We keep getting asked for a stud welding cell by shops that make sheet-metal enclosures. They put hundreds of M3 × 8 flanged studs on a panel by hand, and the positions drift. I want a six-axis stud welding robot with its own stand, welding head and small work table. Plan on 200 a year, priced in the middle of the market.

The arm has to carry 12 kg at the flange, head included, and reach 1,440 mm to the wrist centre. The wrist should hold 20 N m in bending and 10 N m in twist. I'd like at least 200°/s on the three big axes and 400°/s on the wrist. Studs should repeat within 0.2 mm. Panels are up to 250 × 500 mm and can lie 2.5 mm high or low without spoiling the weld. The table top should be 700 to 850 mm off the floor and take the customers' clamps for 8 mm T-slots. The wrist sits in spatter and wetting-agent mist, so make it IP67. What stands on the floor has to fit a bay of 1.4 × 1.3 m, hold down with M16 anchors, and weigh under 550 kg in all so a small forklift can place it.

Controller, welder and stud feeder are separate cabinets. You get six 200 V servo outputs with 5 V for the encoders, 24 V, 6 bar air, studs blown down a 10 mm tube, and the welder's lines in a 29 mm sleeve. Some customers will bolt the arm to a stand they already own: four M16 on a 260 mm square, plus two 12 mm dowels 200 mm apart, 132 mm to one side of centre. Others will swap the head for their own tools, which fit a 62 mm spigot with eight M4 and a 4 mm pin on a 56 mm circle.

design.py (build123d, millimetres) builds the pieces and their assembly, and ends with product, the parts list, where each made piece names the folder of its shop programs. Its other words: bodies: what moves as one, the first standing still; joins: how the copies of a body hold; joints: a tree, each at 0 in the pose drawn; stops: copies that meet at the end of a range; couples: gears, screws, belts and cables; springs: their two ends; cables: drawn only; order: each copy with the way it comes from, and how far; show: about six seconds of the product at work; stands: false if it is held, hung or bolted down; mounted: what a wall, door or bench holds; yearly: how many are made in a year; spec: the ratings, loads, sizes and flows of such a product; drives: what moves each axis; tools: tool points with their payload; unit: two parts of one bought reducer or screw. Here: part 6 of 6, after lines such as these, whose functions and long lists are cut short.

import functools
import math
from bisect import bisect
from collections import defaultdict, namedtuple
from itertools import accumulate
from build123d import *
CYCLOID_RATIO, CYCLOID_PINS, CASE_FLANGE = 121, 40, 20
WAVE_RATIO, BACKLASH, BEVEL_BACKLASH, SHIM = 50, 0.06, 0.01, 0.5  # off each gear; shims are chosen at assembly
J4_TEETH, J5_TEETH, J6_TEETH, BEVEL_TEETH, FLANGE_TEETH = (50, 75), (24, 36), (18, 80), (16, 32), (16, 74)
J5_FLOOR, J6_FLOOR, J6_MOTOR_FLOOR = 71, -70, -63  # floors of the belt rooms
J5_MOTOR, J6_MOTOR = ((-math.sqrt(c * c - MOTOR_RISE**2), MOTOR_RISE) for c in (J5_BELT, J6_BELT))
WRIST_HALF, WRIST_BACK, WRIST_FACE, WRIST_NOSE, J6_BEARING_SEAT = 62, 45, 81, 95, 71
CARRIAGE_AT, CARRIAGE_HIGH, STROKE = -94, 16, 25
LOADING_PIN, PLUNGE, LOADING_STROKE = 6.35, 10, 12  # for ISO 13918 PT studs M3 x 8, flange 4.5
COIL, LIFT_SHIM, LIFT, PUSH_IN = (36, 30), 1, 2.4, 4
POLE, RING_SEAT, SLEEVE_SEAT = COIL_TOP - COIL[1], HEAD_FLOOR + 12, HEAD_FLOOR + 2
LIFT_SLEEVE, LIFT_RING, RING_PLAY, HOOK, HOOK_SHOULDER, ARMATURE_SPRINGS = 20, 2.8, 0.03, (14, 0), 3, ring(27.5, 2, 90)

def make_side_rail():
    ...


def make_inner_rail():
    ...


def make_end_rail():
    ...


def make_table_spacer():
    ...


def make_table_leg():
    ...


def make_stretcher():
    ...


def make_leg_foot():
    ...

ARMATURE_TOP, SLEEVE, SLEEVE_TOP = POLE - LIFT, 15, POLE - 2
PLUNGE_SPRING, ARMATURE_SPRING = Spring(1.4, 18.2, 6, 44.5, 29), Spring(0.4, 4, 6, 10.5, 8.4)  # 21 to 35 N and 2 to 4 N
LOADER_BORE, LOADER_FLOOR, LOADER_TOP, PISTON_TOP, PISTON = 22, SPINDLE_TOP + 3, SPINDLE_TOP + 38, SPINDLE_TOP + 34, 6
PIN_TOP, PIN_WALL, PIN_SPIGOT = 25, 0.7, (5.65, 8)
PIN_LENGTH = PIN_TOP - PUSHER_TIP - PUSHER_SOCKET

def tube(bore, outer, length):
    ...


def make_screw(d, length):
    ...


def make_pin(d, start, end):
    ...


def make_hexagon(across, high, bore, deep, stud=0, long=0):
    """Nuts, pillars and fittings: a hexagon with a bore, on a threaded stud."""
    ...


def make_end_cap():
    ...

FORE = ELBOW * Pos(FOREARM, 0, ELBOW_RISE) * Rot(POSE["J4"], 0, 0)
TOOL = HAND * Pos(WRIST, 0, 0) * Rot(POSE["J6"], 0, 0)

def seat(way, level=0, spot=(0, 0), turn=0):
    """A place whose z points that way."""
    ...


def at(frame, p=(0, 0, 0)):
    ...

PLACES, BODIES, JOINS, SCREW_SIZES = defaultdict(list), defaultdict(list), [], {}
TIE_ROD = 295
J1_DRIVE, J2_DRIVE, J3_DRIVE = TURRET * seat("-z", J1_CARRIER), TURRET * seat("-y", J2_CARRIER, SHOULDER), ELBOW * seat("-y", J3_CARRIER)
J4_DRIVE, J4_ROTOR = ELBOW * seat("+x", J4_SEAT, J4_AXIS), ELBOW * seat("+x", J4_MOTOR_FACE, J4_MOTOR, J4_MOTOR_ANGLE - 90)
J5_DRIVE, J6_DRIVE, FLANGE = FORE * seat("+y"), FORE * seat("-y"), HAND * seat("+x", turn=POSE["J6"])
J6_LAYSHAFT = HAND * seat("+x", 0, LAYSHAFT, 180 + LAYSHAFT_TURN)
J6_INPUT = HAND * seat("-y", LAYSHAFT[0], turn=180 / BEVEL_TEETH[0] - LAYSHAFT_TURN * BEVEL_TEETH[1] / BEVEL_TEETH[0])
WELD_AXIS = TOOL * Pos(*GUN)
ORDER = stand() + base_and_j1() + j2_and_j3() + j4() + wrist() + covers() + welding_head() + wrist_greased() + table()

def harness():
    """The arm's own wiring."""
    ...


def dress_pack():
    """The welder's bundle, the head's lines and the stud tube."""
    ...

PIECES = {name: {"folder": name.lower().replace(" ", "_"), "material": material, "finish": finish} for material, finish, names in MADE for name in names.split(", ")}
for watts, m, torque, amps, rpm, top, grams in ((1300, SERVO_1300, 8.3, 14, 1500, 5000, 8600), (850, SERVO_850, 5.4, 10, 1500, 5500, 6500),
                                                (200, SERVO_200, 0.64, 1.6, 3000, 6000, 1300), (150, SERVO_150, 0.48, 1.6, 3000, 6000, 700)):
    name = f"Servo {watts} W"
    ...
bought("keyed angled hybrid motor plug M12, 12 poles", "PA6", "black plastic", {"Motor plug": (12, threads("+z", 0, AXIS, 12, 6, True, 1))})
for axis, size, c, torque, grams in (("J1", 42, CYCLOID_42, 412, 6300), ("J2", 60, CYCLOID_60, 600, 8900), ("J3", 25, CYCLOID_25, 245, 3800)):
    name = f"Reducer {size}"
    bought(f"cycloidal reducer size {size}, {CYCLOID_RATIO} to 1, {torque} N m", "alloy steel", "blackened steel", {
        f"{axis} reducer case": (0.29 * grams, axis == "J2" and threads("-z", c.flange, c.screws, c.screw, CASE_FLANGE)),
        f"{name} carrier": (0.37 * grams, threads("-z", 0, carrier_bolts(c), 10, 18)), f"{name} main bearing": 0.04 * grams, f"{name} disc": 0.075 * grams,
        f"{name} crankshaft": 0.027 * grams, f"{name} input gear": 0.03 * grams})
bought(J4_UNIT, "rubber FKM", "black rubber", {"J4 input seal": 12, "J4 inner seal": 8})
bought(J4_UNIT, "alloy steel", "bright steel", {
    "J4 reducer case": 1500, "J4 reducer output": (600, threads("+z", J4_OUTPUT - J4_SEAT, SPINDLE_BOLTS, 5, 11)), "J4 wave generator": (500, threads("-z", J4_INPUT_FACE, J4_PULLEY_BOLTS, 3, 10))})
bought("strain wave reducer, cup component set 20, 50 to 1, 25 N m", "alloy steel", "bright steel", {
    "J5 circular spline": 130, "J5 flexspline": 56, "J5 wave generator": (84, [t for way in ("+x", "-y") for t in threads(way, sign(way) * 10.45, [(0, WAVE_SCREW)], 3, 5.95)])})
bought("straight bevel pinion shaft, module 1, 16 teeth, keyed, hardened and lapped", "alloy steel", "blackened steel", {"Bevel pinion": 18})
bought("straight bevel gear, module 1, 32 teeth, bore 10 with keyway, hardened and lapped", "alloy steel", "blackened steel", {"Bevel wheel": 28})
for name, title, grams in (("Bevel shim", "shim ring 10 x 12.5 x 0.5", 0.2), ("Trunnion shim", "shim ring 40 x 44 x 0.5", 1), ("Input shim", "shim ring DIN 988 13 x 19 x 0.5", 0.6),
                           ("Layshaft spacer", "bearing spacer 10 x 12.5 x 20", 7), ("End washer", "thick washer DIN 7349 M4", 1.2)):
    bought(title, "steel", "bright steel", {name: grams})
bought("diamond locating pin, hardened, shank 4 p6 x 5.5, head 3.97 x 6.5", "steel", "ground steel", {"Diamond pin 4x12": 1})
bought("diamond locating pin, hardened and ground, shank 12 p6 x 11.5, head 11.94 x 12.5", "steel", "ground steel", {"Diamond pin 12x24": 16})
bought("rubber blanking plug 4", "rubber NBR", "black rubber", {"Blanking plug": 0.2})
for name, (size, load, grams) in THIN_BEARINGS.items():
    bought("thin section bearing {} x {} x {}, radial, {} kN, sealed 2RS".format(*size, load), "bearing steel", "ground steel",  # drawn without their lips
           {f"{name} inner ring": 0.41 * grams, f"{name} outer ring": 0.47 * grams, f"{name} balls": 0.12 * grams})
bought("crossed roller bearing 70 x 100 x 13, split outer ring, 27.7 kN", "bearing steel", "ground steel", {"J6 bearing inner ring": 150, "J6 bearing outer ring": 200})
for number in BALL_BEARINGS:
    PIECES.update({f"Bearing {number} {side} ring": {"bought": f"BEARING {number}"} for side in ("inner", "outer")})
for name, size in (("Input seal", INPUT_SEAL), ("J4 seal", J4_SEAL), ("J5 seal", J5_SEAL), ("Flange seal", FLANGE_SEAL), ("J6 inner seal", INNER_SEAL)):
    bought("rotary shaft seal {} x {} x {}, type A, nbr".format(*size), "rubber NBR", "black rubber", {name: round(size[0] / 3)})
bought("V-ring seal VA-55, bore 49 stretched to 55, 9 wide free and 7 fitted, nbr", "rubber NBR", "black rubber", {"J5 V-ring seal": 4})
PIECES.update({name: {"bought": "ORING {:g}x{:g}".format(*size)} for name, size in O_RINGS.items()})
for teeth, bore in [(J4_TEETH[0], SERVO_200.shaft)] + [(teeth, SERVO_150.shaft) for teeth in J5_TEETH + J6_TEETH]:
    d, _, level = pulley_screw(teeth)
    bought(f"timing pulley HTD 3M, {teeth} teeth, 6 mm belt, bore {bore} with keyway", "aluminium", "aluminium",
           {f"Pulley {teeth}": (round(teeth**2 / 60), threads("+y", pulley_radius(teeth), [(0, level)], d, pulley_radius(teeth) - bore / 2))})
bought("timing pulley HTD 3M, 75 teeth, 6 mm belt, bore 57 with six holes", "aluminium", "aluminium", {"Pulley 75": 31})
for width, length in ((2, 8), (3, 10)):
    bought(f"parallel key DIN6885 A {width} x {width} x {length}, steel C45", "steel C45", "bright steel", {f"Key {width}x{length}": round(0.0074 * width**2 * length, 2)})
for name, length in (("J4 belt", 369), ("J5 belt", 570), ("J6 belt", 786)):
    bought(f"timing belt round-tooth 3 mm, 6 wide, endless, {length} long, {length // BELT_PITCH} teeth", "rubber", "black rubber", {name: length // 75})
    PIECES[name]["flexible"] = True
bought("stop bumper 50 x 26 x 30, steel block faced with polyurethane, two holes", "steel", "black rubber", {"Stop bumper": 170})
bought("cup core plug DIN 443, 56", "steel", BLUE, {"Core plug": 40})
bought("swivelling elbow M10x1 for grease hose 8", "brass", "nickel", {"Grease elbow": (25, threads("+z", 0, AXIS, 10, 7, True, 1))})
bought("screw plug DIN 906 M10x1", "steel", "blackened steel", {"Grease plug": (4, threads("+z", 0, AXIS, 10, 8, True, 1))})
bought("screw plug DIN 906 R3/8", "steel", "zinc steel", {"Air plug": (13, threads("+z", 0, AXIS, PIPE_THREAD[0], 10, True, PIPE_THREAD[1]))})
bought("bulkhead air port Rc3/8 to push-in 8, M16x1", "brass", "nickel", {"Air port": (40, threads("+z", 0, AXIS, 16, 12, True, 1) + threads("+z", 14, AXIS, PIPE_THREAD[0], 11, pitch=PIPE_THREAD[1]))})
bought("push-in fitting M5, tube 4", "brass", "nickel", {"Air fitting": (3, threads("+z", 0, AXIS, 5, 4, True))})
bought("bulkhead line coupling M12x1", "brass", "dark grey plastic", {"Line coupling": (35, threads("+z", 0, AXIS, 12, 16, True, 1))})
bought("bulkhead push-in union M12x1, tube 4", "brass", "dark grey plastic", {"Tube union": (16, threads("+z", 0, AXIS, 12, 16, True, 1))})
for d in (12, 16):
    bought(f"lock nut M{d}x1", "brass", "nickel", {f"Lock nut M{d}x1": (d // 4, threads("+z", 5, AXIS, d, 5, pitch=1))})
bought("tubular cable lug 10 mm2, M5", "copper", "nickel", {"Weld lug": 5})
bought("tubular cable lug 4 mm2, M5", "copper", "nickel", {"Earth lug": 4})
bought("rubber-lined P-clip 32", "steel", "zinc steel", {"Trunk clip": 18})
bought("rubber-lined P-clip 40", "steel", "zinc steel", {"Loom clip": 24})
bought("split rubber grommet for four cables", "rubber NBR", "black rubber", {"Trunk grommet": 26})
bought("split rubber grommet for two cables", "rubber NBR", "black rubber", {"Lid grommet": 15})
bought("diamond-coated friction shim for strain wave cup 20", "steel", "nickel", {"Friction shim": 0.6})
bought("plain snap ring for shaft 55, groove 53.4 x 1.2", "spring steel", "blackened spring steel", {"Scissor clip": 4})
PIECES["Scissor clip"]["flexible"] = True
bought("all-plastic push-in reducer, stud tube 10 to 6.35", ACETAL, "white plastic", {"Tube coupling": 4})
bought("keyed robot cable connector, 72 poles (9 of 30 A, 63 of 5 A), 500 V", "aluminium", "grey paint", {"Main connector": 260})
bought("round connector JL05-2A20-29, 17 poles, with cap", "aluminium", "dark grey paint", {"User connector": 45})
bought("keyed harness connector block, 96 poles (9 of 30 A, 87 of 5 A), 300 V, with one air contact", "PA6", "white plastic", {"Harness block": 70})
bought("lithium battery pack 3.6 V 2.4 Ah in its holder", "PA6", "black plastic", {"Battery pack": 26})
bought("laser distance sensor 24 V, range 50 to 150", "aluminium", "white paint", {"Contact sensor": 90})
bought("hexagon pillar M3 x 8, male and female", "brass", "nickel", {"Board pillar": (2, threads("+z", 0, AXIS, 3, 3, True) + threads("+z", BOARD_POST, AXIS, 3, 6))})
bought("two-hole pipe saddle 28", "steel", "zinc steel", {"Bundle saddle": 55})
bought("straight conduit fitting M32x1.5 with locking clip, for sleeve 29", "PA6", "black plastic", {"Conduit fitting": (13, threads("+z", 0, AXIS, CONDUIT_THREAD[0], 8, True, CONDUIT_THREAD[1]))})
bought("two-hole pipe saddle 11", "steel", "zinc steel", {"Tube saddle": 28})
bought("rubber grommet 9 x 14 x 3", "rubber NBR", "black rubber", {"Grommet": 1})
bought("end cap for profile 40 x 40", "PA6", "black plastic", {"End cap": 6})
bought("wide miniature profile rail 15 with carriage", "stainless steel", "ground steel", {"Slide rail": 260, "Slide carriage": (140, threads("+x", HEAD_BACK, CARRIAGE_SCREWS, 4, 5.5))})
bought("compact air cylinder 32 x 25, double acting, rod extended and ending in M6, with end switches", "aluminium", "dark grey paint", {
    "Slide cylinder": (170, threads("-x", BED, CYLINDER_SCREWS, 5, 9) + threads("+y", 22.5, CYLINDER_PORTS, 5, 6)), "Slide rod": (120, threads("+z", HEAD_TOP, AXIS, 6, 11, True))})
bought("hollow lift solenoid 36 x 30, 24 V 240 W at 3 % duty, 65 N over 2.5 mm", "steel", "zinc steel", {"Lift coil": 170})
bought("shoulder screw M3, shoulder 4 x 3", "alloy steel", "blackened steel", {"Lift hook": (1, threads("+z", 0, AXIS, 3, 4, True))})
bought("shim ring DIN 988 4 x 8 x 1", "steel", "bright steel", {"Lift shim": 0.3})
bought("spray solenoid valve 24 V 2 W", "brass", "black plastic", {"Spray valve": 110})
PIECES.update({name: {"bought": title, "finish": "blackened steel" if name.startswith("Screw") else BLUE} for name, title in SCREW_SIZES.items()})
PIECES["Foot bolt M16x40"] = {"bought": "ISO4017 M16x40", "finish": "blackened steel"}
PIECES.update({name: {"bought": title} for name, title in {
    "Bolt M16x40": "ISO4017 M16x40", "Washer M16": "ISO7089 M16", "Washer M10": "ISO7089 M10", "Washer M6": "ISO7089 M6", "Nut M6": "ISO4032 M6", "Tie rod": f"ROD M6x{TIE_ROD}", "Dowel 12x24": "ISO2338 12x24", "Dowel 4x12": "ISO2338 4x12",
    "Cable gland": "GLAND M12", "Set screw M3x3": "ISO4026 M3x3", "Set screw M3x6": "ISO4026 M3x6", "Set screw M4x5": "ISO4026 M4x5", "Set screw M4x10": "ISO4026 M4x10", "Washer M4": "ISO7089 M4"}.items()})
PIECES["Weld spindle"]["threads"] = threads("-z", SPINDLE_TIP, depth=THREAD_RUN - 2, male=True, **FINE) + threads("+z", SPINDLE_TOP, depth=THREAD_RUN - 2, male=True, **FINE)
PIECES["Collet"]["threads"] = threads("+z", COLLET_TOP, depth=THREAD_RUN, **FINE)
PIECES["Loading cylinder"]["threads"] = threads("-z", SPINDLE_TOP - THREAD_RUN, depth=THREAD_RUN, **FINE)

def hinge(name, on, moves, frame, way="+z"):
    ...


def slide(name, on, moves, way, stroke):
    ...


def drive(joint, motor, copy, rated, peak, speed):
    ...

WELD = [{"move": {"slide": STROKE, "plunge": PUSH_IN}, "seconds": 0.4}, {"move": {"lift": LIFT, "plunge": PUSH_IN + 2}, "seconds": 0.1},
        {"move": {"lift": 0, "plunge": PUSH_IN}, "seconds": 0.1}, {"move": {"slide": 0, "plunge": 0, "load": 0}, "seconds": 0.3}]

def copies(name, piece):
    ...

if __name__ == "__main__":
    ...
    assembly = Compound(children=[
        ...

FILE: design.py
        *copies("Stretcher", make_stretcher()),  # Stretcher
        *copies("Table leg", make_table_leg()),  # Table leg
        *copies("Leg foot", make_leg_foot()),  # Leg foot
        *copies("Inner rail", make_inner_rail()),  # Inner rail
        *copies("End rail", make_end_rail()),  # End rail
        *copies("Table spacer", make_table_spacer()),  # Table spacer
        *copies("Side rail", make_side_rail()),  # Side rail
        *copies("Tie rod", make_pin(6, -TIE_ROD, 0)),  # Tie rod
        *copies("Washer M6", tube(6.4, 12, 1.6)),  # Washer M6
        *copies("Nut M6", make_hexagon(10, 5.2, 6, 5.2)),  # Nut M6
        *copies("End cap", make_end_cap()),  # End cap
        *copies("Screw M3x6", make_screw(3, 6)),  # Screw M3x6
        *copies("Screw M3x8", make_screw(3, 8)),  # Screw M3x8
        *copies("Screw M3x12", make_screw(3, 12)),  # Screw M3x12
        *copies("Screw M3x16", make_screw(3, 16)),  # Screw M3x16
        *copies("Screw M3x20", make_screw(3, 20)),  # Screw M3x20
        *copies("Screw M3x25", make_screw(3, 25)),  # Screw M3x25
        *copies("Screw M3x40", make_screw(3, 40)),  # Screw M3x40
        *copies("Screw M4x6", make_screw(4, 6)),  # Screw M4x6
        *copies("Screw M4x8", make_screw(4, 8)),  # Screw M4x8
        *copies("Screw M4x10", make_screw(4, 10)),  # Screw M4x10
        *copies("Screw M4x12", make_screw(4, 12)),  # Screw M4x12
        *copies("Cover screw M4x12", make_screw(4, 12)),  # Cover screw M4x12
        *copies("Screw M4x16", make_screw(4, 16)),  # Screw M4x16
        *copies("Screw M4x20", make_screw(4, 20)),  # Screw M4x20
        *copies("Screw M4x30", make_screw(4, 30)),  # Screw M4x30
        *copies("Screw M4x45", make_screw(4, 45)),  # Screw M4x45
        *copies("Screw M4x60", make_screw(4, 60)),  # Screw M4x60
        *copies("Screw M5x8", make_screw(5, 8)),  # Screw M5x8
        *copies("Screw M5x10", make_screw(5, 10)),  # Screw M5x10
        *copies("Screw M5x12", make_screw(5, 12)),  # Screw M5x12
        *copies("Cover screw M5x12", make_screw(5, 12)),  # Cover screw M5x12
        *copies("Screw M5x16", make_screw(5, 16)),  # Screw M5x16
        *copies("Cover screw M5x16", make_screw(5, 16)),  # Cover screw M5x16
        *copies("Screw M5x20", make_screw(5, 20)),  # Screw M5x20
        *copies("Screw M5x30", make_screw(5, 30)),  # Screw M5x30
        *copies("Grease screw M6x8", make_screw(6, 8)),  # Grease screw M6x8
        *copies("Screw M6x12", make_screw(6, 12)),  # Screw M6x12
        *copies("Screw M6x16", make_screw(6, 16)),  # Screw M6x16
        *copies("Screw M6x20", make_screw(6, 20)),  # Screw M6x20
        *copies("Screw M6x30", make_screw(6, 30)),  # Screw M6x30
        *copies("Hub screw M6x45", make_screw(6, 45)),  # Hub screw M6x45
        *copies("Screw M6x80", make_screw(6, 80)),  # Screw M6x80
        *copies("Screw M6x90", make_screw(6, 90)),  # Screw M6x90
        *copies("Screw M8x25", make_screw(8, 25)),  # Screw M8x25
        *copies("Screw M8x45", make_screw(8, 45)),  # Screw M8x45
        *copies("Screw M10x30", make_screw(10, 30)),  # Screw M10x30
        *copies("Screw M10x35", make_screw(10, 35)),  # Screw M10x35
    ])

product = {
    "name": "Six-axis stud welding robot on its pedestal",
    "yearly": 200,
    "pieces": PIECES,
    "bodies": dict(BODIES),
    "joins": JOINS,

    "joints": [hinge("J1", "base", "turret", J1_DRIVE, "-z"), hinge("J2", "turret", "lower arm", J2_DRIVE, "-z"), hinge("J3", "lower arm", "elbow", J3_DRIVE, "-z"),
               hinge("J4", "elbow", "forearm", J4_DRIVE), hinge("J5", "forearm", "wrist", J5_DRIVE), hinge("J6", "wrist", "flange", FLANGE * Pos(0, 0, J6_BEARING_SEAT)),
               hinge("J1 rotor", "turret", "J1 rotor", J1_DRIVE, "-z"), hinge("J2 rotor", "turret", "J2 rotor", J2_DRIVE, "-z"), hinge("J3 rotor", "elbow", "J3 rotor", J3_DRIVE, "-z"),
               hinge("J4 input", "elbow", "J4 input", J4_DRIVE), hinge("J4 rotor", "elbow", "J4 rotor", J4_ROTOR),
               hinge("J5 input", "forearm", "J5 input", J5_DRIVE * Pos(0, 0, J5_FLOOR)), hinge("J5 rotor", "forearm", "J5 rotor", FORE * seat("+y", J5_FLOOR, J5_MOTOR)),
               # J6's input pinion runs in the forearm's trunnion, on the axis of J5; its turns are counted from the wrist
               hinge("J6 layshaft", "wrist", "J6 layshaft", J6_LAYSHAFT), hinge("J6 input", "wrist", "J6 input", J6_INPUT), hinge("J6 rotor", "forearm", "J6 rotor", FORE * seat("-y", J6_MOTOR_FLOOR, J6_MOTOR)),
               slide("slide", "flange", "head", "-z", STROKE), slide("plunge", "head", "spindle", "+z", PLUNGE), slide("load", "spindle", "loader", "-z", LOADING_STROKE),
               slide("lift", "head", "armature", "+z", LIFT)],
    "stops": [{"joint": "slide", "at": end, "between": ["Slide rod-1", "Slide cylinder-1"]} for end in (0, STROKE)] + [
        {"joint": "plunge", "at": 0, "between": ["Lift sleeve-1", "Upper bush-1"]}, {"joint": "plunge", "at": PLUNGE, "between": ["Lift sleeve-1", "Lift coil-1"]},
        {"joint": "lift", "at": 0, "between": ["Lift ring-1", "Upper bush-1"]}, {"joint": "lift", "at": LIFT, "between": ["Armature-1", "Lift coil-1"]},
        {"joint": "load", "at": 0, "between": ["Loading piston-1", "Loading cap-1"]}, {"joint": "load", "at": LOADING_STROKE, "between": ["Loading piston-1", "Loading cylinder-1"]}],
    "couples": [{"follows": "J1 rotor", "drive": "J1", "ratio": CYCLOID_RATIO - 1, "between": ["Reducer 42 input gear-1", "Reducer 42 crankshaft-1"], "unit": True},
                {"follows": "J2 rotor", "drive": "J2", "ratio": 1 - CYCLOID_RATIO, "between": ["Reducer 60 input gear-1", "J2 reducer case-1"], "unit": True},
                {"follows": "J3 rotor", "drive": "J3", "ratio": CYCLOID_RATIO - 1, "between": ["Reducer 25 input gear-1", "Reducer 25 crankshaft-1"], "unit": True},
                {"follows": "J4 input", "drive": "J4", "ratio": -WAVE_RATIO, "between": ["J4 wave generator-1", "J4 reducer output-1"], "unit": True},
                {"follows": "J4 rotor", "drive": "J4 input", "between": [f"Pulley {teeth}-1" for teeth in J4_TEETH], "belt": "J4 belt-1"},
                {"follows": "J5 input", "drive": "J5", "ratio": -WAVE_RATIO, "between": ["J5 wave generator-1", "J5 flexspline-1"], "unit": True},
                {"follows": "J5 rotor", "drive": "J5 input", "between": [f"Pulley {teeth}-1" for teeth in J5_TEETH], "belt": "J5 belt-1"},
                {"follows": "J6 layshaft", "drive": "J6", "ratio": -FLANGE_TEETH[1] / FLANGE_TEETH[0], "between": ["J6 layshaft-1", "J6 ring gear-1"]},
                {"follows": "J6 input", "drive": "J6 layshaft", "ratio": -BEVEL_TEETH[1] / BEVEL_TEETH[0], "between": ["Bevel pinion-1", "Bevel wheel-1"]},
                {"follows": "J6 rotor", "drive": "J6 input", "between": [f"Pulley {teeth}-1" for teeth in J6_TEETH], "belt": "J6 belt-1"}],
    "springs": [{"copy": "Plunge spring-1", "from": ["spindle", at(WELD_AXIS, (0, 0, SLEEVE_TOP))], "to": ["head", at(WELD_AXIS, (0, 0, SLEEVE_TOP + PLUNGE_SPRING.fitted))]},
                *[{"copy": f"Armature spring-{k + 1}", "from": ["armature", at(WELD_AXIS, (*spot, POLE - ARMATURE_SPRING.fitted))], "to": ["head", at(WELD_AXIS, (*spot, POLE))]} for k, spot in enumerate(ARMATURE_SPRINGS)],
                {"copy": "Return spring-1", "from": ["spindle", at(WELD_AXIS, (0, 0, LOADER_FLOOR))], "to": ["loader", at(WELD_AXIS, (0, 0, PISTON_TOP - PISTON))]}],
    # Ratings: the lesser of the gearing's and of motor x ratio x 0.75; the bevel teeth set J6's peak.
    # Stretched out with 12 kg on the flange J2 holds about 490 N m, and 580 with the head besides.
    "drives": [drive("J1", 850, 1, 412, 1029, 260), drive("J2", 1300, 1, 600, 1500, 230), drive("J3", 850, 2, 245, 612, 260),
               drive("J4", 200, 1, 36, 96, 470), drive("J5", 150, 1, 25, 56, 470), {**drive("J6", 150, 2, 14, 24, 700), "with": "J5"},
               {"joint": "slide", "by": ["Slide cylinder-1", "Slide rod-1"], "rated": 400, "peak": 480, "speed": 300},
               # The welder pulses the lift coil: 65 N against 41 N of springs and weight at the deepest push-in; it is not listed as a drive
               {"joint": "load", "by": ["Loading cylinder-1", "Loading piston-1"], "rated": 150, "peak": 200, "speed": 200}],
    "tools": [{"on": "Tool flange-1", "at": at(TOOL), "payload_kg": 12}],
    # Supplies, all from the controller's cabinet through the main connector: six 200 V servo stages (J1 and J3 10 A, J2 14 A, J4 to J6 1.6 A; at peak 21, 28 and 4.5 A, J6 2.7 A),
    # 24 V 3 A for the six brakes, 5 V 1 A for the six encoders; 3.6 V from the battery pack through the battery board keeps the encoders' turn counts.
    # Power and signal trunks run through J1 to the harness block; from there one hybrid cable (phases, earth, brake pair, encoder pairs) reaches each motor, those of J3 to J6 in the loom.
    # Each motor takes 12 poles with its battery pair: with the 17 user lines, 89 of the turret block's 96 and 65 of the elbow block's; the main connector uses 61 of 72.
    # The stop buttons and contactors stand in the cabinet and cut the servo stages and the brake rail.
    # The welder's bundle brings the weld cable, 24 V for lift coil (10 A pulses), spray valve, contact sensor and end switches, three switched air lines at 6 bar
    # (slide up, slide down, loader) and the wetting agent. The weld current runs through lug, loading cylinder, spindle and collet, all insulated from the head; only the nose is bare.
    # The earth pin of the main connector has its own wire and screw on the base; the battery board has a 50 mA fuse.
    "cables": harness() + dress_pack(),
    "order": ORDER,
    "show": [{"move": {"J2": -6, "J3": -16, "J5": 22}, "seconds": 0.7},
             {"move": {"J1": 50, "J2": 12, "J3": -60, "J4": 70, "J5": 30, "J6": -110}, "seconds": 1.3},
             {"move": {"J1": -14, "J2": -2, "J3": -6, "J4": 0, "J5": 8, "J6": 0}, "seconds": 1.3},
             {"move": {"J2": 0, "J3": -2, "J5": 2, "load": LOADING_STROKE}, "seconds": 0.4}, *WELD,
             {"move": {"J1": 0, "load": LOADING_STROKE}, "seconds": 0.6}, *WELD],
    "spec": {"grams": 455000,
             "loads": [{"on": "Tool flange-1", "newtons": 120}, {"in": "Loading cylinder-1", "bar": 6}],
             "flows": [{"of": "air", "bar": 6, "in": at(WELD_AXIS, (0, 0, PIN_TOP - 2)), "out": at(WELD_AXIS, (0, 0, PIN_TOP - PIN_LENGTH + 2)), "bore": 4.7}]},
    "stands": False,
    "mounted": ["Floor plate-1"],  # by four floor anchors
}
